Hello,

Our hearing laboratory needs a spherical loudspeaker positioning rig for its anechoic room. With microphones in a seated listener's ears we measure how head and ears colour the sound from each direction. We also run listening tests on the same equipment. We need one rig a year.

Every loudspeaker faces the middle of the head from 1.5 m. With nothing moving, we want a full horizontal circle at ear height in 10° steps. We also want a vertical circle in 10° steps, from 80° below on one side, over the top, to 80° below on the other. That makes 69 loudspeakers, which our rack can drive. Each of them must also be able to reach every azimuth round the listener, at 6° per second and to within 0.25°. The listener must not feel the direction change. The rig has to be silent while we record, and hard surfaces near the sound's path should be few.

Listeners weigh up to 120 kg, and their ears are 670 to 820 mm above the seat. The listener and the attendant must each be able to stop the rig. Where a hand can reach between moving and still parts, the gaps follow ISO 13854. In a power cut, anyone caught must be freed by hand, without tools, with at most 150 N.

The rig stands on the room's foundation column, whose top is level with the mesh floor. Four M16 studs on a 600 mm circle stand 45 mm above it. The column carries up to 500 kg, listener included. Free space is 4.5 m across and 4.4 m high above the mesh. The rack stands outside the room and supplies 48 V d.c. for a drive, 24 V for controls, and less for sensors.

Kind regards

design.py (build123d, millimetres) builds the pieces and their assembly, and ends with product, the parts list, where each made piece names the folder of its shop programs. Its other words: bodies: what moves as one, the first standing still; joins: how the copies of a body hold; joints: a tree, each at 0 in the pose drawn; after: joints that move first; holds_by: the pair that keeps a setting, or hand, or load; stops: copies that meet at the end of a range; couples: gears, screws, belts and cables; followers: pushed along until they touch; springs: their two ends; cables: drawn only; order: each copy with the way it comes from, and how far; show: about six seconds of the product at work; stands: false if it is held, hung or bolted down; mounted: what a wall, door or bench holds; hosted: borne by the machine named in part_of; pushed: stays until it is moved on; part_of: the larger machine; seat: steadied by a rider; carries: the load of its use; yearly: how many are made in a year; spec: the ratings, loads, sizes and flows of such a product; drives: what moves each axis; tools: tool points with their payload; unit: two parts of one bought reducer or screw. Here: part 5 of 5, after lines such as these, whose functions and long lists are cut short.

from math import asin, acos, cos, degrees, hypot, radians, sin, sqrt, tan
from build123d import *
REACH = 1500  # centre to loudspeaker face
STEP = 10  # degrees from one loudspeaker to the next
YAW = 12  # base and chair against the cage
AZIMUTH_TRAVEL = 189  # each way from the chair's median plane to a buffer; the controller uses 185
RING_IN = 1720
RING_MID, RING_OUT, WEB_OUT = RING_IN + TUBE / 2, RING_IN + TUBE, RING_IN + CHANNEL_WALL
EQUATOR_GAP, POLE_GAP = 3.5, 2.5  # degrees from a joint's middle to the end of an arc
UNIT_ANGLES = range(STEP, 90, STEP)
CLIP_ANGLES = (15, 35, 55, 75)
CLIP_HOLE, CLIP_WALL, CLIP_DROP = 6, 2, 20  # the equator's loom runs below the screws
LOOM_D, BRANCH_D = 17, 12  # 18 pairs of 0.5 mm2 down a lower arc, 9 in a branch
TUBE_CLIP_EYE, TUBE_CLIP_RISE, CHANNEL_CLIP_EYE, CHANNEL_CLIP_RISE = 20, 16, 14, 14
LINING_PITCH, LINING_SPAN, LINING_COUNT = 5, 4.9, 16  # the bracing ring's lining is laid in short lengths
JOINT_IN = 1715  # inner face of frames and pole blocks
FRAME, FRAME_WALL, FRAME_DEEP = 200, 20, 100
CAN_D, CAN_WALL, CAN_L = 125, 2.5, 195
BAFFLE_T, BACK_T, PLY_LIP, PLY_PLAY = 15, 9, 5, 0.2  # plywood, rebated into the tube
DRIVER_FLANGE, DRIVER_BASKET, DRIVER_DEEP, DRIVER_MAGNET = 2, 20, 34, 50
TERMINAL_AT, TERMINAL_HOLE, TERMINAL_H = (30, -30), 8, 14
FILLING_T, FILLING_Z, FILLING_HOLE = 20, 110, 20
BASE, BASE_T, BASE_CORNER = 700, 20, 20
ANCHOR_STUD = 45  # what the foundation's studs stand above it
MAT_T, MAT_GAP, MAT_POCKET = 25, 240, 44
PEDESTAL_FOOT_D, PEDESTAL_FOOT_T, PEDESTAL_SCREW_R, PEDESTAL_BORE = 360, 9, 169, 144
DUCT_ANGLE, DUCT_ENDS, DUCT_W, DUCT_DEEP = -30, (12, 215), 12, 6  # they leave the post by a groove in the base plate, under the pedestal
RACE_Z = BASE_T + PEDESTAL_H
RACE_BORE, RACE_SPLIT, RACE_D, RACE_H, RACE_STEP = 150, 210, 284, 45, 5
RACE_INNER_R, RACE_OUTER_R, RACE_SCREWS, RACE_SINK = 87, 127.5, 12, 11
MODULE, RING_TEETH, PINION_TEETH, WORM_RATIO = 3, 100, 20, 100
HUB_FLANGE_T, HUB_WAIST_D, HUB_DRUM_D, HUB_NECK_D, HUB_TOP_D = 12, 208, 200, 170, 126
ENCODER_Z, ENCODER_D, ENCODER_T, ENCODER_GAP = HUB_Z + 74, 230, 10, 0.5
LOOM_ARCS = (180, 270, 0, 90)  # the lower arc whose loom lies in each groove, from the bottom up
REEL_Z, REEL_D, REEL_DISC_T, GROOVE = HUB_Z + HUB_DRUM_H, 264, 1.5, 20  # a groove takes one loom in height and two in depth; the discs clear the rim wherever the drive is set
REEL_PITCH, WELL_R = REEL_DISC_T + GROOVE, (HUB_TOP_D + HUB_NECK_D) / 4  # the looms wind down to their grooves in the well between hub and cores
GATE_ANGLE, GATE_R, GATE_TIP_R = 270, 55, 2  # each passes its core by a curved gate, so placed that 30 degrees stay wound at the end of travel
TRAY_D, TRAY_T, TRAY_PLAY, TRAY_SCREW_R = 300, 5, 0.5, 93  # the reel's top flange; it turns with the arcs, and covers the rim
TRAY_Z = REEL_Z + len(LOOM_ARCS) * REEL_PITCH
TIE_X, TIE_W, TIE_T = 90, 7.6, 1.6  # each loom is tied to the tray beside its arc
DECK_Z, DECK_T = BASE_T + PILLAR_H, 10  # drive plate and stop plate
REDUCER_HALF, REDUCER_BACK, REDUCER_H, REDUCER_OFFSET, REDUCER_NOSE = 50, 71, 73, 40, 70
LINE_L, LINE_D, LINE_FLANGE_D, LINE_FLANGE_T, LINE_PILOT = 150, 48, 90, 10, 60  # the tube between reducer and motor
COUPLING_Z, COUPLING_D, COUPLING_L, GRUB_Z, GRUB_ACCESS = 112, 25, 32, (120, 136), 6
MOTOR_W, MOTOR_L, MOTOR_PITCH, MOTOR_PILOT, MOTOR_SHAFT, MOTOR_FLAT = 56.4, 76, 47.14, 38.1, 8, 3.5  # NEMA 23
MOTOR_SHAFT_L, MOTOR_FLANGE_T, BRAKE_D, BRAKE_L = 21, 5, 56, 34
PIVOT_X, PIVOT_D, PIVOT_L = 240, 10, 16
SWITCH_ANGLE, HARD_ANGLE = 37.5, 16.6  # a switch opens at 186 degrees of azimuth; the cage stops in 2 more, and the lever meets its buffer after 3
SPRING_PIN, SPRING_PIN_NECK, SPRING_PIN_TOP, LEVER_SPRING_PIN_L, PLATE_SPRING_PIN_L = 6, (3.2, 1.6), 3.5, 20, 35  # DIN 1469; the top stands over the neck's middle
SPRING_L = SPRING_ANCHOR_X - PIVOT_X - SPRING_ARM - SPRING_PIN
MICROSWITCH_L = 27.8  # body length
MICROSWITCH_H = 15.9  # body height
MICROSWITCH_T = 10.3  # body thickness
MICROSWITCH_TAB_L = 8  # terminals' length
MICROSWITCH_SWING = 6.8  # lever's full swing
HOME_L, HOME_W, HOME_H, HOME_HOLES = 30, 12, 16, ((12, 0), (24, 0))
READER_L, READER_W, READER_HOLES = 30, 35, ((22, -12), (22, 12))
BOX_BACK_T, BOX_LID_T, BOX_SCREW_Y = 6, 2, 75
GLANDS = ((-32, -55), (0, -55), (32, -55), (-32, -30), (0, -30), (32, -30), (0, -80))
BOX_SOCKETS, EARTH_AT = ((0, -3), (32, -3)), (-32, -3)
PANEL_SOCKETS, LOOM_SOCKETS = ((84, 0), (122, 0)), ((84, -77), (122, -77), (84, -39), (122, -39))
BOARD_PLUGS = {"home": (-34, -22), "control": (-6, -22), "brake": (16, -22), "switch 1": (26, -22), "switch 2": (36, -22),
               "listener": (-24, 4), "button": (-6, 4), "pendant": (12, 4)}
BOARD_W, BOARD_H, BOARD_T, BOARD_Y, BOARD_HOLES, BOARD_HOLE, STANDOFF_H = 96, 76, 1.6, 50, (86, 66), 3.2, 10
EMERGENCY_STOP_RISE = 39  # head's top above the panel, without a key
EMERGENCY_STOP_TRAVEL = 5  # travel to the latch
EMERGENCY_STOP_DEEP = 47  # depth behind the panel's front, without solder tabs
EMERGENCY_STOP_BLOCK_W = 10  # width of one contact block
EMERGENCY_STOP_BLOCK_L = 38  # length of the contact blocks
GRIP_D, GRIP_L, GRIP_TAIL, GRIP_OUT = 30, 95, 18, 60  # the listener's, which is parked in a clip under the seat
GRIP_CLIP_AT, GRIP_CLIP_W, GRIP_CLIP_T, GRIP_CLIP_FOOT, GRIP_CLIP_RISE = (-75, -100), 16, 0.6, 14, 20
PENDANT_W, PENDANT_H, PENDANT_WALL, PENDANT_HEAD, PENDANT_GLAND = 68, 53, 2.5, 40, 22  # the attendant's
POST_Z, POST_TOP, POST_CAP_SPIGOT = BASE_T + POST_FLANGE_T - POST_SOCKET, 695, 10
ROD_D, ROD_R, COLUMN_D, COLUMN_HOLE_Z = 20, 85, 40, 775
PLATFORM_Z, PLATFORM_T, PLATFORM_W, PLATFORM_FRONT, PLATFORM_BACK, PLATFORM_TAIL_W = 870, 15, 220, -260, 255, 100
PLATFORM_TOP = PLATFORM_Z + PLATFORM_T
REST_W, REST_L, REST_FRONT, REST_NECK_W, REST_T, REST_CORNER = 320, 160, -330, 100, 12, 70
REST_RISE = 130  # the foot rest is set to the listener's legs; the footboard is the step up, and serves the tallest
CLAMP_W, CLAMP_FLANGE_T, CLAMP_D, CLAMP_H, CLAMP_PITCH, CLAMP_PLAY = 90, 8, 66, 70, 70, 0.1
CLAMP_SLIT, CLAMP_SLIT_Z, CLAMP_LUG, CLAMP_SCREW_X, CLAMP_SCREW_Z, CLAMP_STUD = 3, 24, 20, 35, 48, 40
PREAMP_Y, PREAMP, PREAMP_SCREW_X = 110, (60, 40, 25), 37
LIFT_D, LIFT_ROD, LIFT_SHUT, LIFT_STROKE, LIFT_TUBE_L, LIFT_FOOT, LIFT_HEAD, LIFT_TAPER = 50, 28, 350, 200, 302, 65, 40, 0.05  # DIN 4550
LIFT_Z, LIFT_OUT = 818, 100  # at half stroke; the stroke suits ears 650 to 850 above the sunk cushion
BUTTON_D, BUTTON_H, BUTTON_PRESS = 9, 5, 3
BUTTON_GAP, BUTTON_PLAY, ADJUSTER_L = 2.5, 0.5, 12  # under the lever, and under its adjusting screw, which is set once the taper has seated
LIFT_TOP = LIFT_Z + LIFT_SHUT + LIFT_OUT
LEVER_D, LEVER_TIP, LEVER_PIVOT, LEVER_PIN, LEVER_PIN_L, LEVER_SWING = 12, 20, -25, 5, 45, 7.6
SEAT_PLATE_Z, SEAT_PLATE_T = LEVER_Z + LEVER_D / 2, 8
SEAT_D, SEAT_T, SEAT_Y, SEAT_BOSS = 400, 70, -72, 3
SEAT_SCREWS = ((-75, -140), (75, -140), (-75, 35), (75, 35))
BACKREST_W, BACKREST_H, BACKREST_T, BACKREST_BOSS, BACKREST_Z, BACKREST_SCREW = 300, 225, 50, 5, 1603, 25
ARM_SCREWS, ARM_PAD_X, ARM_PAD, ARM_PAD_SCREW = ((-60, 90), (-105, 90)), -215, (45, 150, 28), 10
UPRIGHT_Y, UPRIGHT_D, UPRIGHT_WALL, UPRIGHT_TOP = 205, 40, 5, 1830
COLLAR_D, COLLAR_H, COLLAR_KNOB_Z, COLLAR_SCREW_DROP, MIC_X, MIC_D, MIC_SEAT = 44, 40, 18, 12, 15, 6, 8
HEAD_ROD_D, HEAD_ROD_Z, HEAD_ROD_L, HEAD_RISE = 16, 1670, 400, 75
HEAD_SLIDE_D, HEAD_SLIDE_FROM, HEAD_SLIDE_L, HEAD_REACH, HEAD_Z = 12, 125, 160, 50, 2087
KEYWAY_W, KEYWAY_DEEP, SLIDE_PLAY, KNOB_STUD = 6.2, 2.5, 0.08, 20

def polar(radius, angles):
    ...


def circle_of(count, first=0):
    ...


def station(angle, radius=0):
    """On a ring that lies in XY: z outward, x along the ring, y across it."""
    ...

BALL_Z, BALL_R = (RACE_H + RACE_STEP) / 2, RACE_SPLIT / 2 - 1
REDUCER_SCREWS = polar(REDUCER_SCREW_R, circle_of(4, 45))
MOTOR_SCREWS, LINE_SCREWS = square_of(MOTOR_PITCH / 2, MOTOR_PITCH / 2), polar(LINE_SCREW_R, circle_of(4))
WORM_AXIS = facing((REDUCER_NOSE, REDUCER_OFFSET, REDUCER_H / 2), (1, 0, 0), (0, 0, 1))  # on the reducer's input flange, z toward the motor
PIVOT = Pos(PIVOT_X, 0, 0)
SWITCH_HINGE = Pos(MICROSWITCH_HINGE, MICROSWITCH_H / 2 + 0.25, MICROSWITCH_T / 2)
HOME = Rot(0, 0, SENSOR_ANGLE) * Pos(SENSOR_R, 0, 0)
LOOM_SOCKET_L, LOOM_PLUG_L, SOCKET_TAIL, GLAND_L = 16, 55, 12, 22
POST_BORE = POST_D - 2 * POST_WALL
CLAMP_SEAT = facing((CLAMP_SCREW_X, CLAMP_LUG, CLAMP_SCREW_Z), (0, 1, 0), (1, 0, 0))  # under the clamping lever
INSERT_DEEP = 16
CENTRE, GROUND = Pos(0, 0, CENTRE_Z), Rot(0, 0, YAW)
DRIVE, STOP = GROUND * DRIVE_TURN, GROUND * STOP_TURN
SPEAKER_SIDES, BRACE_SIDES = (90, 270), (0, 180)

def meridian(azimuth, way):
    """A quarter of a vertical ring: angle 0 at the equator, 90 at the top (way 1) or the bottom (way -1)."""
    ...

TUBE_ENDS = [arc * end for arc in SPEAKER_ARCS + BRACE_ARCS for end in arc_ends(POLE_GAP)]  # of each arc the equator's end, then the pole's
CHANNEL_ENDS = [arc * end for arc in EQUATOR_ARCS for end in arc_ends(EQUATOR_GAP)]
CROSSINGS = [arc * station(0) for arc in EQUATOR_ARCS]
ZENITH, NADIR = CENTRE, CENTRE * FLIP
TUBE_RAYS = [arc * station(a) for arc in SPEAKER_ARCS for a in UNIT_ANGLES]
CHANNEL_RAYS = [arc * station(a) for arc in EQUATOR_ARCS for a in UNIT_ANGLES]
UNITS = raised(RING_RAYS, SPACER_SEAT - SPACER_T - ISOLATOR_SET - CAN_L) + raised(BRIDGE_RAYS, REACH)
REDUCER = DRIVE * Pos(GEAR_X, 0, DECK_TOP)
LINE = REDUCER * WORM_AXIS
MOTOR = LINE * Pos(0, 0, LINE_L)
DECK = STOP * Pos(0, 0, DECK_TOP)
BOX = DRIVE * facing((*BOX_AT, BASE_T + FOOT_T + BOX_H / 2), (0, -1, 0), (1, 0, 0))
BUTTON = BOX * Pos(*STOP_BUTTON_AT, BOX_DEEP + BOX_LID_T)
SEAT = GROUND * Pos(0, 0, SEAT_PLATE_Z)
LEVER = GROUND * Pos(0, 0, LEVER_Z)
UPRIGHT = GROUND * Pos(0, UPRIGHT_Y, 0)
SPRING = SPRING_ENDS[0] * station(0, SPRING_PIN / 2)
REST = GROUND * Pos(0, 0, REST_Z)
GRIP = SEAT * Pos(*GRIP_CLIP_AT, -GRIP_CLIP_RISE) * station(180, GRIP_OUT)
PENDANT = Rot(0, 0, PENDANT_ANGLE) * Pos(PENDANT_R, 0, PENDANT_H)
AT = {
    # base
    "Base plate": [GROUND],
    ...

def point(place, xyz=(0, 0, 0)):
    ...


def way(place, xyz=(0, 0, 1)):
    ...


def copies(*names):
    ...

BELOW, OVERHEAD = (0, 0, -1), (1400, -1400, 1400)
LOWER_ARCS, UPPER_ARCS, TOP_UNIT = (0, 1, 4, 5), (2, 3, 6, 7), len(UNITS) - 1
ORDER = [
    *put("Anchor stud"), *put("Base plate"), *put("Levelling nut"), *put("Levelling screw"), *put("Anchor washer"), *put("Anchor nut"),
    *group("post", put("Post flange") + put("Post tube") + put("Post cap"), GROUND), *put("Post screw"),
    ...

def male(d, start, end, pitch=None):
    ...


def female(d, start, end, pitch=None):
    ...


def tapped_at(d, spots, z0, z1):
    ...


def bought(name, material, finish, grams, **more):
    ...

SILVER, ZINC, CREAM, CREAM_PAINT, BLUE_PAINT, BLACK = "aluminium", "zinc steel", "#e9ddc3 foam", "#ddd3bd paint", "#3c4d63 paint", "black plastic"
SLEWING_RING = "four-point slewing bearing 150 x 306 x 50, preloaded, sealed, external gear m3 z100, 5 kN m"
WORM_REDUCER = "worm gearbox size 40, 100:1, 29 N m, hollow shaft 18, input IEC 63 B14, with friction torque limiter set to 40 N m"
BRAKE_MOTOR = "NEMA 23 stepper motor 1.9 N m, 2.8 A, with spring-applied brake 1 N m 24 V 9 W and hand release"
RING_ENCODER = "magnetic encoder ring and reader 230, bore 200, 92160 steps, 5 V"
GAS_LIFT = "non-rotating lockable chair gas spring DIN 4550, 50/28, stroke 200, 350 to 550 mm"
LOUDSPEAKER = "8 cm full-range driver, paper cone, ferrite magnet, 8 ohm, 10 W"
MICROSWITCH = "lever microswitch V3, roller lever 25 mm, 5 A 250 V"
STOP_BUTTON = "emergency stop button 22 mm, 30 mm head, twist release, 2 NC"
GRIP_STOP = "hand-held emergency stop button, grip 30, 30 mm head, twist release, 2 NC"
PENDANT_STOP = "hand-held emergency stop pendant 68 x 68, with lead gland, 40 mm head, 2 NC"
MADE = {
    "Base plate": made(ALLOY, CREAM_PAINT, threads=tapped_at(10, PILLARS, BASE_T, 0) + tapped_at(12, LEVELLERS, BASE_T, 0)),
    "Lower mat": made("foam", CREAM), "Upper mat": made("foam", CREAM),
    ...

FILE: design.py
STANDARD = {  # the screws in the drive and the reel, the striker's stud, the adjusting screw and the loudspeakers' mount screws go in with medium threadlocker
    "Anchor washer": "ISO7089 M16", "Anchor nut": "ISO4032 M16", "Levelling screw": "ISO4017 M12x35", "Levelling nut": "ISO4035 M12", "Pedestal screw": "ISO4762 M10x25",
    "Pedestal dowel": "ISO2338 8x24", "Pillar washer": "ISO7089 M10", "Pillar screw": "ISO4762 M10x25", "Race screw": "ISO4762 M10x50", "Hub screw": "ISO4762 M10x25",
    "Cover screw": "ISO7380 M4x10", "Nose screw": "ISO7380 M4x10", "Reducer screw": "ISO10642 M6x20", "End screw": "ISO7380 M6x16", "Coupling screw": "ISO4026 M4x8",
    "Shaft tube screw": "ISO4762 M5x20", "Motor screw": "ISO4762 M5x12", "Pivot washer": "ISO7089 M10", "Hood screw": "ISO7380 M4x10",
    "Tray washer": "DIN137 M4", "Tray screw": "ISO4762 M4x100", "Rim plate screw": "ISO4762 M6x16", "Rim washer": "DIN137 M4", "Rim screw": "ISO4762 M4x90",
    "Buffer washer": "ISO7089 M10", "Buffer screw": "ISO4762 M10x25", "Switch screw": "ISO4762 M3x16", "Home screw": "ISO4762 M3x25", "Reader screw": "ISO4762 M3x50",
    "Box body screw": "ISO10642 M6x12", "Box foot screw": "ISO10642 M6x20", "Box back screw": "ISO4762 M3x12", "Box lid screw": "ISO7380 M3x8", "Board screw": "ISO7380 M3x6",
    "Cable gland": "GLAND M12", "Earth screw": "ISO4762 M5x8", "Earth washer": "ISO7089 M5", "Pole screw": "ISO4762 M10x80",
    "Crown screw": "ISO4762 M10x130",
    "Flange screw": "ISO4762 M8x25", "Flange dowel": "ISO2338 8x24", "Bridge screw": "ISO4762 M6x25", "Driver screw": "TAPPING 3.5x13",
    "Ring mount screw": "ISO4762 M6x55", "Bridge mount screw": "ISO4762 M6x45", "Post screw": "ISO4762 M10x30",
    "Stand screw": "ISO4762 M8x30", "Lower rod screw": "ISO4762 M8x30", "Upper rod screw": "ISO4762 M8x30", "Preamplifier screw": "ISO4762 M4x10",
    "Socket screw": "ISO4762 M8x20", "Lever pin": "ISO2338 5x45", "Seat hub screw": "ISO4762 M6x20", "Bar screw": "ISO4762 M6x16",
    "Cushion screw": "ISO4762 M6x20", "Upright screw": "ISO4762 M6x20", "Collar screw": "ISO7380 M5x10", "Head block screw": "ISO4026 M6x8",
    "Head plate screw": "ISO10642 M6x16", "Adjusting screw": f"ISO4026 M5x{ADJUSTER_L}", "Grip clip screw": "ISO7380 M4x8",
    "Rest clamp screw": "ISO4762 M8x20", "Guide screw": "ISO4762 M8x20", "Rest screw": "ISO4762 M8x30",
}
UNITS_BOUGHT = {
    "Slewing inner race": bought(SLEWING_RING, "steel", "steel", 4600),
    "Slewing ball row": bought(SLEWING_RING, "steel", "steel", 550),
    "Slewing geared race": bought(SLEWING_RING, "steel", "steel", 11400, threads=tapped_at(10, polar(RACE_OUTER_R, circle_of(RACE_SCREWS)), RACE_STEP + RACE_H, RACE_STEP + RACE_H - 20)),
    "Encoder ring": bought(RING_ENCODER, "steel", "blackened steel", 780),
    "Encoder reader": bought(RING_ENCODER, "zinc", "zinc", 32),
    "Reducer housing": bought(WORM_REDUCER, "aluminium", BLUE_PAINT, 1450, threads=tapped_at(6, REDUCER_SCREWS, 0, 13) + tapped_at(6, REDUCER_SCREWS, REDUCER_H, REDUCER_H - 13)
                              + [female(5, point(WORM_AXIS, (x, y, 0)), point(WORM_AXIS, (x, y, -LINE_FLANGE_T - 2))) for x, y in LINE_SCREWS]),
    "Reducer wheel": bought(WORM_REDUCER, "bronze", "bronze", 590),
    "Reducer limiter": bought(WORM_REDUCER, "steel", "blackened steel", 60),
    "Reducer worm": bought(WORM_REDUCER, "steel", "steel", 300),
    "Pinion key": bought("parallel key DIN6885 A 6 x 6 x 32, steel C45", "steel C45", "steel", 8.7),
    "Input key": bought("parallel key DIN6885 A 4 x 4 x 20, steel C45", "steel C45", "steel", 2.4),
    "Coupling": bought("beam coupling 25 x 32, bores 8 and 8, set screws M4, 4 N m", "aluminium", SILVER, 36,
                       threads=[female(4, (COUPLING_D / 2, 0, z - COUPLING_Z), (MOTOR_SHAFT / 2, 0, z - COUPLING_Z)) for z in GRUB_Z]),
    "Motor stator": bought(BRAKE_MOTOR, "steel", "black paint", 800),
    "Motor brake": bought(BRAKE_MOTOR, "steel", "black paint", 330),
    "Motor rotor": bought(BRAKE_MOTOR, "steel", "steel", 330),
    "Pivot screw": bought("shoulder screw 10 x 16, M8, ISO 7379, 12.9", "steel", "blackened steel", 24, threads=[male(8, (0, 0, 0), (0, 0, -13))]),
    **{name: bought(f"grooved pin with neck 6 x {length}, DIN 1469, steel", "steel", "steel", grams)
       for name, length, grams in (("Lever spring pin", LEVER_SPRING_PIN_L, 4.2), ("Plate spring pin", PLATE_SPRING_PIN_L, 7.5))},
    "Overtravel switch": bought(MICROSWITCH, "pbt", BLACK, 6.1),
    "Switch lever": bought(MICROSWITCH, "stainless steel 304", "stainless steel", 0.84),
    "Home sensor": bought("inductive proximity sensor 12 x 16 x 30, 4 mm, PNP, 24 V", "pbt", "#d8a020 plastic", 18),
    "Standoff": bought("hexagon standoff M3 x 10, male-female, 5.5 across flats, brass", "brass", "brass", 2.2, threads=[male(3, (0, 0, 0), (0, 0, -6)), female(3, (0, 0, STANDOFF_H), (0, 0, 3))]),
    "Control socket": bought("screw-in panel socket M12, 12 poles, keyed, M16 mount, 30 V, 1.5 A", "brass", "nickel", 18, threads=[male(16, (0, 0, 0), (0, 0, -SOCKET_TAIL), 1.5)]),
    "Motor socket": bought("screw-in panel socket M12, 4 poles, keyed, M16 mount, 250 V, 4 A", "brass", "nickel", 18, threads=[male(16, (0, 0, 0), (0, 0, -SOCKET_TAIL), 1.5)]),
    "Signal socket": bought("screw-in panel socket M12, 8 poles, keyed, M16 mount, 30 V, 2 A", "brass", "nickel", 18, threads=[male(16, (0, 0, 0), (0, 0, -SOCKET_TAIL), 1.5)]),
    "Loom socket": bought("circular bulkhead coupler, 37 pins, keyed, M25 mount, 3 A", "aluminium", "nickel", 45, threads=[male(25, (0, 0, 0), (0, 0, -SOCKET_TAIL), 1.5), male(24, (0, 0, 5), (0, 0, LOOM_SOCKET_L), 1)]),
    "Loom plug": bought("circular cable plug, 37 pins, keyed, 3 A, with cable clamp 17", "aluminium", "nickel", 70, threads=[female(24, (0, 0, 0), (0, 0, 10), 1)]),
    "Stop button": bought(STOP_BUTTON, "pa6", "#d8b020 plastic", 14, threads=[male(22, (0, 0, -13), (0, 0, -0.5), 1.5)]),
    "Stop button head": bought(STOP_BUTTON, "pa6", "red plastic", 9),
    "Stop button nut": bought(STOP_BUTTON, "pa6", "grey plastic", 4, threads=[female(22, (0, 0, -8), (0, 0, -2), 1.5)]),
    "Stop button contacts": bought(STOP_BUTTON, "pa6", "grey plastic", 28),
    **{name: bought(f"hex flange bolt M{d} x {length}, class 8.8, zinc plated, DIN 6921", "steel", ZINC, grams, threads=[male(d, (0, 0, 2 * d + 6 - length), (0, 0, -length))])
       for name, d, length, grams in (("Tube bolt", 8, 70, 35), ("Channel bolt", 8, 110, 51), ("Pole bolt", 10, 75, 60))},
    **{name: bought(f"serrated flange nut M{d}, class 8, zinc plated, DIN 6923", "steel", ZINC, grams, threads=[female(d, (0, 0, 0), (0, 0, d))])
       for name, d, grams in (("Arc nut", 8, 7), ("Pole nut", 10, 13))},
    **{name: bought("aluminium-filled epoxy resin, liquid shim for gaps to 3 mm", "resin", "grey plastic", grams) for name, grams in (("Tube bedding", 25), ("Pole bedding", 69), ("Channel bedding", 13))},
    "Tube clip": bought("push-in cable clip 20 mm, for a 6 mm hole in a 4 mm wall", "pa6", "white plastic", 2.5),
    "Channel clip": bought("push-in cable clip 14 mm, for a 6 mm hole in a 5 mm wall", "pa6", "white plastic", 2),
    "Loom tie": bought("releasable cable tie 7.6 x 150, black nylon", "pa66", BLACK, 1.8),
    "Cable bush": bought("push-in cable bush for a 16 mm hole, bore 13", "rubber", "black rubber", 0.8),
    "Terminal": bought("feed-through terminal, 2 poles, with keyed plug, 3 A", "pa6", BLACK, 6),
    "Driver frame": bought(LOUDSPEAKER, "steel", "black paint", 175),
    "Driver cone": bought(LOUDSPEAKER, "paper", "#d9cfb8 paper", 3),
    "Preamplifier": bought("two-channel microphone preamplifier, 12 V", "aluminium", "black paint", 110),
    "Ear microphone": bought("miniature electret microphone in an ear plug", "silicone", "#7a2020 plastic", 1),
    "Lift tube": bought(GAS_LIFT, "steel", "black paint", 634),
    "Lift cylinder": bought(GAS_LIFT, "steel", "blackened steel", 738),
    "Lift button": bought(GAS_LIFT, "steel", ZINC, 6),
    "Seat": bought("upholstered stool seat 400 x 70, four M6 inserts, 120 kg", "plywood", "#2f3330 plastic", 1900, threads=tapped_at(6, SEAT_SCREWS, 0, INSERT_DEEP)),
    "Backrest": bought("upholstered backrest 300 x 225, two M6 inserts", "plywood", "#3d403e plastic", 750, threads=tapped_at(6, [(0, -BACKREST_SCREW), (0, BACKREST_SCREW)], 0, INSERT_DEEP)),
    "Arm pad": bought("moulded arm pad 150 x 45, two M6 inserts", "pa6", BLACK, 110, threads=tapped_at(6, [(0, -ARM_PAD_SCREW), (0, ARM_PAD_SCREW)], 0, INSERT_DEEP)),
    "Listener stop": bought(GRIP_STOP, "pa6", BLACK, 75),
    "Listener stop head": bought(GRIP_STOP, "pa6", "red plastic", 9),
    "Grip clip": bought("spring tool clip for 30 mm, one 4.5 mm hole", "spring steel", "blackened steel", 7, flexible=True),
    "Pendant stop": bought(PENDANT_STOP, "abs", "yellow plastic", 125),
    "Pendant stop head": bought(PENDANT_STOP, "pa6", "red plastic", 14),
    "Rest clamp": bought("flanged tube clamp, bore 50, four 9 mm holes, M8 clamping thread", "aluminium", "black paint", 430,
                         threads=[female(8, point(CLAMP_SEAT, (0, 0, -CLAMP_LUG - CLAMP_SLIT / 2)), point(CLAMP_SEAT, (0, 0, -2 * CLAMP_LUG)))]),
    "Clamping lever": bought("adjustable clamping lever M8 x 40, lever 63 mm, zinc", "zinc", "black paint", 88, threads=[male(8, (0, 0, 0), (0, 0, -CLAMP_STUD))]),
    "Guide washer": bought("large or penny washer M8, 30 x 1.5, zinc steel", "mild steel", ZINC, 7.7),
    "Star knob": bought("star knob 32, M6x20 stud, DIN 6336", "pa6", BLACK, 16, threads=[male(6, (0, 0, 0), (0, 0, -KNOB_STUD))]),
}


def pairs(first, second, how):
    return [[a, b, how] for a, b in zip(first, second)]


def frame_of(end):
    """The frame or pole block on which a plug's flange lies."""
    return min(copies("Equator frame", "Pole block"), key=lambda name: (AT[name[:-2]][int(name[-1]) - 1].position - end.position).length)


CLIP_ARCS = copies("Speaker arc") + copies("Brace arc")[:2] + copies("Equator arc")
JOINS = [
    ["Post flange-1", "Post tube-1", "weld"], ["Post tube-1", "Post cap-1", "weld"],  # MAG, all round
    *pairs(copies("Left cover band", "Right cover band"), copies("Cover lid"), "weld"),  # TIG, stitched
    *pairs(copies("Nose floor", "Nose top"), 2 * copies("Cover nose"), "weld"),  # TIG, stitched
    ["Upright foot-1", "Upright-1", "weld"],  # TIG, all round
    *pairs(copies("Cover lining"), copies("Cover lid"), "glue"),
    ["Lower mat-1", "Base plate-1", "rests"], ["Upper mat-1", "Lower mat-1", "rests"],  # they fold back, to reach the anchors and the cover's screws
    ["Encoder ring-1", "Hub-1", "glue"], ["Head pad-1", "Head plate-1", "glue"],
    ["Pole sleeve-1", "Pole block-1", "glue"], [copies("Pad")[-1], "Pole sleeve-1", "glue"],
    ["Lift tube-1", "Lift socket-1", "press"], ["Lift cylinder-1", "Seat hub-1", "press"], ["Lever pin-1", "Seat hub-1", "press"], ["Stand column-1", "Stand foot-1", "press"],
    *[[name, "Head collar-1", "rests"] for name in copies("Ear microphone")],
    *[[name, "Base plate-1", "press"] for name in copies("Pedestal dowel")],
    *pairs(copies("Flange dowel"), [frame_of(end) for end in TUBE_ENDS + CHANNEL_ENDS for _ in range(2)], "press"),
    *pairs(copies("Tube clip", "Channel clip"), [arc for arc in CLIP_ARCS for _ in CLIP_ANGLES], "snap"),
    ["Cable bush-1", "Stand column-1", "press"],
    *pairs(copies("Lever spring pin", "Plate spring pin"), copies("Stop lever", "Stop plate"), "press"),
    *[[name, "Loom tray-1", "linked"] for name in copies("Loom tie")],
    ["Listener stop-1", "Grip clip-1", "clamp"],
    *[join for bedding in ("Tube bedding", "Pole bedding") for join in pairs(copies(bedding), copies("Speaker arc", "Brace arc"), "glue")],
    *pairs(copies("Channel bedding"), [arc for arc in copies("Equator arc") for _ in range(2)], "glue"),
    *pairs(copies("Tube plug", "Pole plug", "Channel plug"), copies("Tube bedding", "Pole bedding", "Channel bedding"), "glue"),
    *pairs(copies("Brace lining"), [arc for arc in copies("Brace arc") for _ in range(LINING_COUNT)], "glue"),
    *pairs(copies("Lining block"), [arc for arc in copies("Speaker arc") for _ in UNIT_ANGLES[:-1]], "glue"),
    *[join for a, b in (("Baffle", "Enclosure tube"), ("Enclosure back", "Enclosure tube"), ("Spacer", "Isolator"), ("Terminal", "Enclosure back"),
                        ("Filling", "Enclosure tube"), ("Pad", "Sleeve")) for join in pairs(copies(a), copies(b), "glue")],
    *pairs(copies("Isolator"), 2 * copies("Enclosure back"), "glue"), *pairs(copies("Nut strip"), copies("Isolator")[len(UNITS):], "glue"),
    *pairs(copies("Sleeve", "Upright foam"), copies("Enclosure tube", "Upright"), "press"),  # the foam is stretched on, and slides off to bare the screws
]
CAGE = list(AT)[list(AT).index("Pole block"):list(AT).index("Post flange")] + ["Slewing geared race", "Hub", "Hub screw", "Striker", "Encoder ring"]
CAGE += ["Reel disc", "Reel core", "Loom tray", "Tray washer", "Tray screw", "Loom tie"]


# ================================================================ cables
def run(body, place, *spots):
    """A cable's way on one body: each spot is x, y, z and the heading there."""
    return [[body, point(place, spot[:3]), way(place, spot[3:])] for spot in spots]


def cable(d, finish, *runs):
    return {"d": d, "finish": finish, "through": [spot for part in runs for spot in part]}


def along(arc, stations, across=0, heading=1):
    """A loom's way round a ring: each station is an angle and a radius."""
    return [spot for angle, radius in stations for spot in run("cage", arc * station(angle, radius), (0, across, 0, heading, 0, 0))]


def mirrored(stations):
    return [(-angle, radius) for angle, radius in stations[::-1]]


TUBE_LOOM_R, CHANNEL_LOOM_R, FRAME_LOOM_R = RING_OUT + TUBE_CLIP_RISE, WEB_OUT + CHANNEL_CLIP_RISE, JOINT_IN + FRAME_DEEP + CHANNEL_CLIP_RISE
TUBE_LOOM = [(EQUATOR_GAP, FRAME_LOOM_R)] + [(a, TUBE_LOOM_R) for a in (9, *range(15, 80, STEP), 82)]
CHANNEL_LOOM = [(EQUATOR_GAP, FRAME_LOOM_R)] + [(a, CHANNEL_LOOM_R) for a in (11, *range(15, 80, STEP), 82)]
LOOM_LEAVES, LOOM_TURN = 220, 45  # degrees: where the looms leave the reel, and from one point of their way to the next
LOOM_ASIDE = 45  # from its last clip a loom runs beside its arc, so that nothing hangs into the gap over the drive and the box
LOOM_LOOP, LOOM_LOOP_R, LOOM_RED = (320, -420), 130, "#a83c44 rubber"  # the floor loop gives the 360 that the reel winds up, and takes the 380 that it pays out


def round_hub(body, angles, radius, z):
    return [spot for a in angles for spot in run(body, Rot(0, 0, a), (radius, 0, z, 0, 1, 0))]


def down_the_well(start, top, bottom):
    """A helix round the hub, from an angle to the gates."""
    count = ((GATE_ANGLE - start) % 360 or 360) // LOOM_TURN
    fall = (top - bottom) / count
    return [spot for k in range(count + 1) for spot in run("cage", Rot(0, 0, start + k * LOOM_TURN), (WELL_R, 0, top - k * fall, 0, WELL_R * radians(LOOM_TURN), -fall if k % count else -fall / 2))]

def loom(azimuth, number):
    """Down a lower arc to its tie, down the well and through its gate, round its groove, out at the rim's mouth, through a slack loop on the floor, to its plug."""
    radius, z, top = (HUB_DRUM_D + LOOM_D) / 2, REEL_Z + (number + 1) * REEL_PITCH - GROOVE / 2, TRAY_Z + TRAY_T + LOOM_D / 2
    tie = run("cage", Rot(0, 0, azimuth), (370, LOOM_ASIDE - 15, 346, -1, 0.3, -0.15), (270, LOOM_ASIDE, 340, -1, 0.1, 0), (180, LOOM_ASIDE + 15, 339, -1, 0.2, -0.1), (TIE_X, WELL_R, top, -1, 0, 0))
    nose, bend = HUB_DRUM_D / 2 - GATE_R, degrees(acos((WELL_R - GROOVE / 2 - GATE_R) / (HUB_DRUM_D / 2 - GATE_R)))
    gate = [spot for k in range(3) for spot in run("cage", Rot(0, 0, GATE_ANGLE + bend) * Pos(nose, 0) * Rot(0, 0, (k / 2 - 1) * bend), (GATE_R + LOOM_D / 2, 0, z, 0, 1, 0))]
    wound = round_hub("base", range(LOOM_LEAVES % LOOM_TURN, LOOM_LEAVES + 1, LOOM_TURN), radius, z)
    mouth = run("base", Rot(0, 0, LOOM_LEAVES), (radius, TRAY_D / 3, z, 0, 1, 0))
    r = LOOM_LOOP_R + (1.5 - number) * (LOOM_D + 3)
    loop = run("base", DRIVE * Pos(*LOOM_LOOP, LOOM_D / 2), (r - 75, r + 35, 105 + 10 * number, 1, -0.3, -0.8), (r, 0, 16, 0, -1, -0.2), (0, -r, 0, -1, 0, 0), (-r, 0, 0, 0, 1, 0), (110 - r, 110 + 0.4 * r, 10, 1, 1, 0.2))
    plug = run("base", BOX, (*LOOM_SOCKETS[(2, 0, 3, 1)[number]], LOOM_SOCKET_L - 10 + LOOM_PLUG_L, 0, 0, -1))
    return cable(LOOM_D, LOOM_RED, along(meridian(azimuth, -1), [(0, FRAME_LOOM_R)] + TUBE_LOOM[:-1]), tie, down_the_well(azimuth + 90, top, z), gate, wound, mouth, loop, plug)


def unit_lead(ray, *to_loom):
    """From a unit's plug round the ring's edge to the loom."""
    x, y, z = TERMINAL_AT[0], TERMINAL_AT[1] - 16, REACH + CAN_L + TERMINAL_H / 2
    return cable(4, "#7a2028 rubber", run("cage", ray, (x, y, z, 0, -1, 0), *to_loom))


def driver_wire(unit, x, finish):
    """One of the two wires from the terminal, through the filling, to a solder tag."""
    return cable(1.6, finish, run("cage", unit, (TERMINAL_AT[0] + x / 2, TERMINAL_AT[1], CAN_L - BACK_T - 3, 0, 0, -1), (x, 0, FILLING_Z + FILLING_T, 0, 0, -1), (x, 0, FILLING_Z, 0, 0, -1),
                                  (x, -30, 55, 0, 0, -1), (x, -30, DRIVER_BASKET, 0, 0, -1)))


def microphone_wire(x):
    """From a parked microphone, through a loop that lets it reach the ear, to the preamplifier."""
    top, side, r = UPRIGHT_TOP + COLLAR_H, x / abs(x), 42
    loop = [(x + side * r * (1 - cos(a)), -42 - a / 2, top - 3 * r - r * sin(a), side * sin(a), 0, -cos(a)) for a in map(radians, range(0, 361, 90))]
    return cable(1.2, "black rubber", run("base", UPRIGHT, (x, 0, top + 10, 0, 0, 1), (x, -21, top + 30, 0, -1, 0), (x, -42, top, 0, 0, -1), *loop, (x, -42, PLATFORM_TOP + 45, 0, 0, -1)),
                 run("base", GROUND, (x, PREAMP_Y + PREAMP[1] / 2, PLATFORM_TOP + 14, 0, -1, 0)))


def through_gland(number):
    """From behind the junction box to its inside."""
    return run("base", BOX, (*GLANDS[number], -BOX_BACK_T - GLAND_L - 5, 0, 0, 1), (*GLANDS[number], 4, 0, 0, 1))


def to_board(plug, aside=0):
    x, y = BOARD_PLUGS[plug][0] + aside, BOARD_Y + BOARD_PLUGS[plug][1]
    return run("base", BOX, (x, y - 22, 43 + BOARD_PLUGS[plug][1] / 2, 0, 1, 0), (x, y, STANDOFF_H + BOARD_T, 0, 0, -1))


def to_panel(number):
    return run("base", BOX, (*PANEL_SOCKETS[number], -SOCKET_TAIL, 0, 0, 1))


def down_the_post(side):
    """In at the stand's column, down the post, out by the base plate's groove."""
    y, z, low = 2.2 * side, COLUMN_HOLE_Z, BASE_T - DUCT_DEEP / 2
    return (run("base", GROUND, (-70, y, z + 12, 1, 0, -0.1), (-15, y, z, 2, 0, -1), (1, y, z - 30, 0, 0, -1), (0, y, POST_TOP - 30, 0, 0, -1))
            + run("base", GROUND * Rot(0, 0, DUCT_ANGLE), (0, y, low + 30, 0, 0, -1), (POST_BORE / 2, y, low, 1, 0, 0), (PEDESTAL_FOOT_D / 2, y, low, 1, 0, 0), (DUCT_ENDS[1], y, BASE_T + 4, 1, 0, 0.4)))


def over_the_mat(lane):
    """From the stop plate's edge toward the junction box."""
    return run("base", DRIVE, (130 + 8 * lane, 225 + 8 * lane, BASE_T + 2 * MAT_T + 4, 1, -0.3, 0), (250 + 25 * lane, 130, BASE_T + 2 * MAT_T + 10, 1, -1, 0.2))


BEND = (TERMINAL_AT[0], -66, RING_IN + 2, 0, 0, 1)  # a unit's lead, as it turns outward
LOWEST_UNITS, BESIDE_ARC = (len(UNIT_ANGLES) - 1, 2 * len(UNIT_ANGLES) - 1), (45, LOOM_ASIDE - 5, RING_OUT + 3, 0.2, 1, -0.3)  # their leads meet the loom where it has left the arc
SWITCH_LEAD = (-9, -32, MICROSWITCH_T / 2, 0, -1, 0)  # where a switch's lead parts into its two cores
SWITCH_CORES = (((-9, -MICROSWITCH_H / 2 - MICROSWITCH_TAB_L, MICROSWITCH_T / 2, 0, -1, 0),),  # common; normally closed
                ((MICROSWITCH_L / 2 + MICROSWITCH_TAB_L, 4.5, MICROSWITCH_T / 2, 1, 0, 0), (29, -4, MICROSWITCH_T / 2, 0, -1, 0), (6, -16, MICROSWITCH_T / 2, -1, -0.3, 0)))
# Supply rails, all from the rack outside the room, and what they reach:
#   48 V, 2.8 A a phase, stepper driver -> motor socket -> motor, 4 x 0.75 mm2
#   24 V -> control socket -> stop board, fused 0.25 A -> home sensor (10 mA) and both overtravel switches, normally closed -> the controller's home input and its two
#       limit inputs: an open switch ramps the motor down in 0.6 s and bars that direction only, and a search for home turns back there
#   24 V, two channels of the rack's safety relay -> control socket -> stop board: each runs through one contact of the box's button, the listener's stop and the pendant,
#       on 4 x 0.25 mm2, and back; the relay finds a short or a stuck contact, ramps the motor down in 0.6 s, then cuts its supply and the brake's release
#   24 V, 0.38 A, brake release from the safety relay -> control socket -> stop board, fused 0.75 A -> brake, 2 x 0.5 mm2
#   5 V, 0.1 A -> signal socket 1 -> encoder reader -> controller's counter input
#   12 V, 0.05 A -> signal socket 2 -> preamplifier -> two ear microphones -> converter inputs
#   69 amplifier channels, 9 V and 1.1 A each -> four loom sockets -> one twisted pair of 0.5 mm2 to each loudspeaker
#   Earth: the earth screw bonds box and base; one core of each loom bonds the cage under a flange screw, and is drawn with its loom
CABLES = [
    *[loom(azimuth, k) for k, azimuth in enumerate(LOOM_ARCS)],
    *[cable(BRANCH_D, LOOM_RED, along(meridian(a, 1), [(0, FRAME_LOOM_R)] + TUBE_LOOM)) for a in SPEAKER_SIDES],
    *[cable(BRANCH_D, LOOM_RED, along(CENTRE * Rot(0, 0, a), mirrored(CHANNEL_LOOM) + CHANNEL_LOOM, -CLIP_DROP)) for a in BRACE_SIDES],
    *[unit_lead(ray, BEND, (35, -45, RING_OUT, 0.2, 1, 1), BESIDE_ARC if k in LOWEST_UNITS else (55, -7, TUBE_LOOM_R, 1, 1, 0)) for k, ray in enumerate(TUBE_RAYS)],
    *[unit_lead(ray, BEND, (30, -66, RING_IN + 33, 0, 0, 1), (36, -46, RING_IN + 53, 0.4, 1, 0), (65, -CLIP_DROP - 5, CHANNEL_LOOM_R + 4, 1, 0.2, -1)) for ray in CHANNEL_RAYS],
    *[unit_lead(ray, BEND, (30, -64, RING_OUT + 10, 0, 0.1, 1), (5, -CLIP_DROP - 5, FRAME_LOOM_R, -1, 1, 0)) for ray in CROSSINGS],
    unit_lead(ZENITH, (54, -100, 1704, 0.2, -1, 0.2), (50, -180, 1750, -0.2, -1, 0.7), (5, -260, 1777, -1, -1, 0)),
    *[driver_wire(unit, x, finish) for unit in UNITS for x, finish in ((-3, "red rubber"), (3, "black rubber"))],
    cable(5, "black rubber", run("base", MOTOR, (-MOTOR_W / 2, 0, 60, -1, 0, 0)), run("base", DRIVE, (410, 80, 80, -1, 0, -0.3)), through_gland(2),
          run("base", BOX, (BOX_SOCKETS[1][0] - 4, -29, 31, 0, 1, 0), (*BOX_SOCKETS[1], SOCKET_TAIL - BOX_BACK_T, 0, 0, -1))),
    cable(4, "black rubber", run("base", MOTOR, (-BRAKE_D / 2, 0, MOTOR_L + 20, -1, 0, 0)), run("base", DRIVE, (400, 100, 60, -1, 0, -0.1)), through_gland(1), to_board("brake")),
    *[cable(1.6, "grey rubber", run("base", switch, *core, SWITCH_LEAD)) for switch in AT["Overtravel switch"] for core in SWITCH_CORES],
    cable(4, "grey rubber", run("base", AT["Overtravel switch"][0], SWITCH_LEAD), run("base", STOP, (347, -60, DECK_Z - 4, 0, 0, -1), (320, -100, 80, -0.4, -1, -0.2)), over_the_mat(2), through_gland(4), to_board("switch 1")),
    cable(4, "grey rubber", run("base", AT["Overtravel switch"][1], SWITCH_LEAD), run("base", STOP, (347, 60, DECK_Z - 4, 0, 0, -1), (355, 0, 80, -0.1, -1, -0.1)), over_the_mat(3), through_gland(5), to_board("switch 2")),
    cable(4, "grey rubber", run("base", DECK * HOME, (HOME_L, 0, HOME_H / 2, 1, 0, 0)), run("base", STOP, (160, 135, DECK_Z - 17, 1, -0.2, -0.7), (275, 20, 76, 0.1, -1, 0)),
          over_the_mat(1), through_gland(3), to_board("home")),
    cable(4, "grey rubber", run("base", AT["Encoder reader"][0], (READER_L, 0, ENCODER_T / 2, 1, 0, 0)), run("base", DRIVE, (200, 140, DECK_Z + 8, 1, 0, -0.6), (350, 90, DECK_Z - 12, 1, -0.7, 0)), to_panel(0)),
    cable(4, "black rubber", run("seat", GRIP, (0, 0, -GRIP_L - GRIP_TAIL, 0, 0, -1)), run("seat", SEAT, (0, GRIP_CLIP_AT[1], -60, -0.3, 0, -1)),  # its loop lets the grip reach the listener's lap
          run("base", GROUND, (-150, -80, PLATFORM_TOP + 120, -0.3, 0.1, -1), (-175, -40, COLUMN_HOLE_Z - 45, 0.3, 0.6, -0.6), (-120, -8, COLUMN_HOLE_Z - 10, 0.7, 0.1, 1)), down_the_post(-1),
          run("base", DRIVE, (255, 58, 55, 1, -0.3, 0.6)), through_gland(0), to_board("listener")),
    cable(4, "black rubber", run("base", PENDANT, (-PENDANT_W / 2 - PENDANT_GLAND, 0, -0.75 * PENDANT_H, -1, 0, 0)),  # on the floor, under the cage
          run("base", DRIVE, (260, 1700, 2, 0.1, -1, 0), (600, 180, 2, 0.1, -1, 0), (500, 65, 15, -1, 0, 0.3), (390, 65, 45, -1, 0, 0.3)), through_gland(6),
          run("base", BOX, (18, -45, 28, 0.3, 1, 0), (22, -10, 22, 0, 1, 0.2)), to_board("pendant")),
    cable(4, "black rubber", run("base", GROUND, (-PREAMP[0] / 2, PREAMP_Y, PLATFORM_TOP + 16, -1, 0, 0), (-135, 65, PLATFORM_Z - 15, 0, -0.6, -1)), down_the_post(1),
          run("base", DRIVE, (330, 80, 30, 1, 0, 0), (430, 55, 95, 0.3, -0.5, 1)), to_panel(1)),
    *[microphone_wire(side * MIC_X + core) for side in (-1, 1) for core in (-0.7, 0.7)],
    cable(4, "grey rubber", run("base", BOX, (*BOX_SOCKETS[0], SOCKET_TAIL - BOX_BACK_T, 0, 0, 1), (-1, 3, 23, -0.2, 1, 1), (-3, 13, 27, -0.2, 1, 0), (-5, 23, 23, -0.2, 1, -1)), to_board("control")[1:]),
    *[cable(3, "red rubber", run("base", BUTTON, (side * EMERGENCY_STOP_BLOCK_W / 2, EMERGENCY_STOP_BLOCK_L / 2, 8 - EMERGENCY_STOP_DEEP, 0, 1, 0)), to_board("button", 2.5 * side))
      for side in (-1, 1)],  # a pair from each contact block to its own two pins
]

product = {
    "name": "Spherical loudspeaker positioning rig",
    "yearly": 1,
    "pieces": {**{name: {"folder": name.lower().replace(" ", "_"), **entry} for name, entry in MADE.items()},
               **{name: {"bought": size} for name, size in STANDARD.items()}, **UNITS_BOUGHT,
               "Anchor stud": {"bought": f"ROD M16x{ANCHOR_STUD}", "hosted": True}},
    "bodies": {
        "base": ["Base plate-1"],
        "cage": copies(*CAGE),
        "pinion": copies("Pinion", "Pinion key", "Reducer wheel", "Reducer limiter", "End washer", "End screw"),
        "rotor": copies("Motor rotor", "Coupling", "Coupling screw", "Input shaft", "Input key", "Reducer worm"),
        "stop lever": copies("Stop lever", "Lever spring pin"),
        **{f"switch lever {k + 1}": [name] for k, name in enumerate(copies("Switch lever"))},
        "stop button": copies("Stop button head"),
        "pendant stop": copies("Pendant stop head"),
        "listener stop": copies("Listener stop head"),
        "foot rest": copies("Foot rest", "Rest clamp", "Rest clamp screw", "Clamping lever", "Guide rod", "Guide washer", "Guide screw", "Rest screw"),
        "seat": copies("Lift cylinder", "Seat hub", "Lever pin", "Seat plate", "Seat hub screw", "Back bar", "Arm bar", "Bar screw", "Seat", "Backrest", "Arm pad", "Cushion screw",
                       "Grip clip", "Grip clip screw", "Listener stop"),
        "height lever": copies("Height lever", "Lever knob", "Adjusting screw"),
        "valve button": copies("Lift button"),
        "head rod": copies("Head rod", "Head block", "Head block screw") + ["Star knob-2"],
        "head slide": copies("Head slide", "Head plate", "Head plate screw", "Head pad"),
    },
    "joins": JOINS,
    "joints": [
        {"name": "azimuth", "type": "hinge", "on": "base", "moves": "cage", "at": [0, 0, RACE_Z + BALL_Z], "axis": [0, 0, 1], "range": [YAW - AZIMUTH_TRAVEL, YAW + AZIMUTH_TRAVEL]},
        {"name": "pinion", "type": "hinge", "on": "base", "moves": "pinion", "at": point(REDUCER, (0, 0, REDUCER_H / 2)), "axis": [0, 0, 1]},
        {"name": "rotor", "type": "hinge", "on": "base", "moves": "rotor", "at": point(MOTOR), "axis": way(LINE)},
        {"name": "stop lever", "type": "hinge", "on": "base", "moves": "stop lever", "at": point(DECK * PIVOT, (0, 0, PIVOT_L / 2)), "axis": [0, 0, 1],
         "range": [-HARD_ANGLE, HARD_ANGLE]},
        *[{"name": f"switch lever {k + 1}", "type": "hinge", "on": "base", "moves": f"switch lever {k + 1}", "at": point(place * SWITCH_HINGE),
           "axis": way(place, BELOW), "range": [0, MICROSWITCH_SWING]} for k, place in enumerate(AT["Switch lever"])],
        {"name": "seat height", "type": "slide", "on": "base", "moves": "seat", "at": [0, 0, LIFT_Z + LIFT_TUBE_L], "axis": [0, 0, 1],
         "range": [-LIFT_OUT, LIFT_STROKE - LIFT_OUT], "after": {"height lever": LEVER_SWING}, "holds_by": ["Lift tube-1", "Lift cylinder-1"]},
        *[{"name": name, "type": "slide", "on": body, "moves": name, "at": point(place, (0, 0, EMERGENCY_STOP_RISE)), "axis": way(place, BELOW), "range": [0, EMERGENCY_STOP_TRAVEL]}
          for name, body, place in (("stop button", "base", BUTTON), ("pendant stop", "base", PENDANT), ("listener stop", "seat", GRIP))],
        {"name": "foot rest height", "type": "slide", "on": "base", "moves": "foot rest", "at": point(REST, (0, 0, REST_T + CLAMP_H / 2)), "axis": [0, 0, 1],
         "range": [0, REST_RISE], "holds_by": ["Rest clamp-1", "Lift tube-1"]},
        {"name": "height lever", "type": "hinge", "on": "seat", "moves": "height lever", "at": point(LEVER, (LEVER_PIVOT, 0, 0)), "axis": way(LEVER, (0, 1, 0)),
         "range": [0, LEVER_SWING], "holds_by": "hand"},
        {"name": "valve button", "type": "slide", "on": "seat", "moves": "valve button", "at": [0, 0, LIFT_TOP], "axis": [0, 0, 1], "range": [-BUTTON_PRESS, 0]},
        {"name": "head height", "type": "slide", "on": "base", "moves": "head rod", "at": point(UPRIGHT, (0, 0, UPRIGHT_TOP)), "axis": [0, 0, 1],
         "range": [-HEAD_RISE, HEAD_RISE], "holds_by": ["Star knob-1", "Head rod-1"]},
        {"name": "head reach", "type": "slide", "on": "head rod", "moves": "head slide", "at": point(UPRIGHT, (0, 0, HEAD_Z)), "axis": way(GROUND, (0, -1, 0)),
         "range": [-HEAD_REACH, HEAD_REACH], "holds_by": ["Star knob-2", "Head slide-1"]},
    ],
    "stops": [
        *[{"joint": "stop lever", "at": side * HARD_ANGLE, "between": ["Stop lever-1", name]} for side, name in zip((1, -1), copies("Buffer"))],
        {"joint": "foot rest height", "at": 0, "between": ["Foot rest-1", "Socket screw-4"]},
        {"joint": "foot rest height", "at": REST_RISE, "between": ["Guide washer-1", "Platform-1"]},
        {"joint": "height lever", "at": 0, "between": ["Height lever-1", "Seat plate-1"]},
        {"joint": "height lever", "at": LEVER_SWING, "between": ["Height lever-1", "Seat hub-1"]},
        *[{"joint": "head height", "at": side * HEAD_RISE, "between": ["Head rod-1", "Star knob-1"]} for side in (-1, 1)],
        *[{"joint": "head reach", "at": side * HEAD_REACH, "between": ["Head slide-1", "Star knob-2"]} for side in (-1, 1)],
    ],
    "couples": [
        {"follows": "pinion", "drive": "azimuth", "ratio": -RING_TEETH / PINION_TEETH, "between": ["Pinion-1", "Slewing geared race-1"]},
        {"follows": "rotor", "drive": "pinion", "ratio": WORM_RATIO, "between": ["Reducer worm-1", "Reducer wheel-1"], "unit": True},
    ],
    "followers": [
        {"joint": "stop lever", "between": ["Stop lever-1", "Striker-1"], "pushed": True},
        *[{"joint": f"switch lever {k + 1}", "between": [name, "Stop lever-1"], "toward": -1} for k, name in enumerate(copies("Switch lever"))],
        {"joint": "valve button", "between": ["Lift button-1", "Adjusting screw-1"], "toward": 1},
    ],
    "springs": [{"copy": "Centring spring-1", "from": ["stop lever", point(SPRING)], "to": ["base", point(SPRING, (0, 0, SPRING_L))]}],
    # 29 N m at the worm wheel, times 5, less the gears' loss; at peak the limiter's 40 N m, times 5, which takes 1 N m of the motor at 40 %.
    # The limiter slips in a sudden stop, and lets a push of 110 N at the equator turn the cage off whatever it has caught.
    "drives": [{"joint": "azimuth", "by": ["Motor stator-1", "Motor rotor-1"], "rated": 130, "peak": 200, "speed": 6, "brake": True}],
    "tools": [{"on": f"Driver frame-{TOP_UNIT}", "at": point(UNITS[TOP_UNIT - 1]), "payload_kg": 0},  # a loudspeaker on the equator
              {"on": "Seat-1", "at": point(SEAT, (0, SEAT_Y, SEAT_PLATE_T + SEAT_BOSS + SEAT_T)), "payload_kg": 120}],
    "carries": [{"on": ["Seat-1"], "newtons": 1200}, {"on": ["Footboard-1"], "newtons": 1200}, {"on": ["Foot rest-1"], "newtons": 1200},
                {"on": ["Backrest-1"], "newtons": 400, "way": way(GROUND, (0, 1, 0))}],
    "cables": CABLES,
    "order": ORDER,
    "show": [
        {"move": {"height lever": LEVER_SWING}, "seconds": 0.3},
        {"move": {"seat height": 60}, "seconds": 0.6},
        {"move": {"height lever": 0, "foot rest height": 110, "head height": 40, "head reach": 30}, "seconds": 0.6},
        *[{"move": {"azimuth": YAW + angle}, "seconds": 0.4} for angle in (-20, -15, -10)],
        {"move": {"azimuth": YAW + 170}, "seconds": 2.2},
        {"move": {"azimuth": 0}, "seconds": 1.6},
    ],
    "stands": False,
    "mounted": copies("Base plate", "Anchor stud"),
    "part_of": "anechoic room's foundation column",
    "spec": {"grams": 285000, "volts": 48},
}
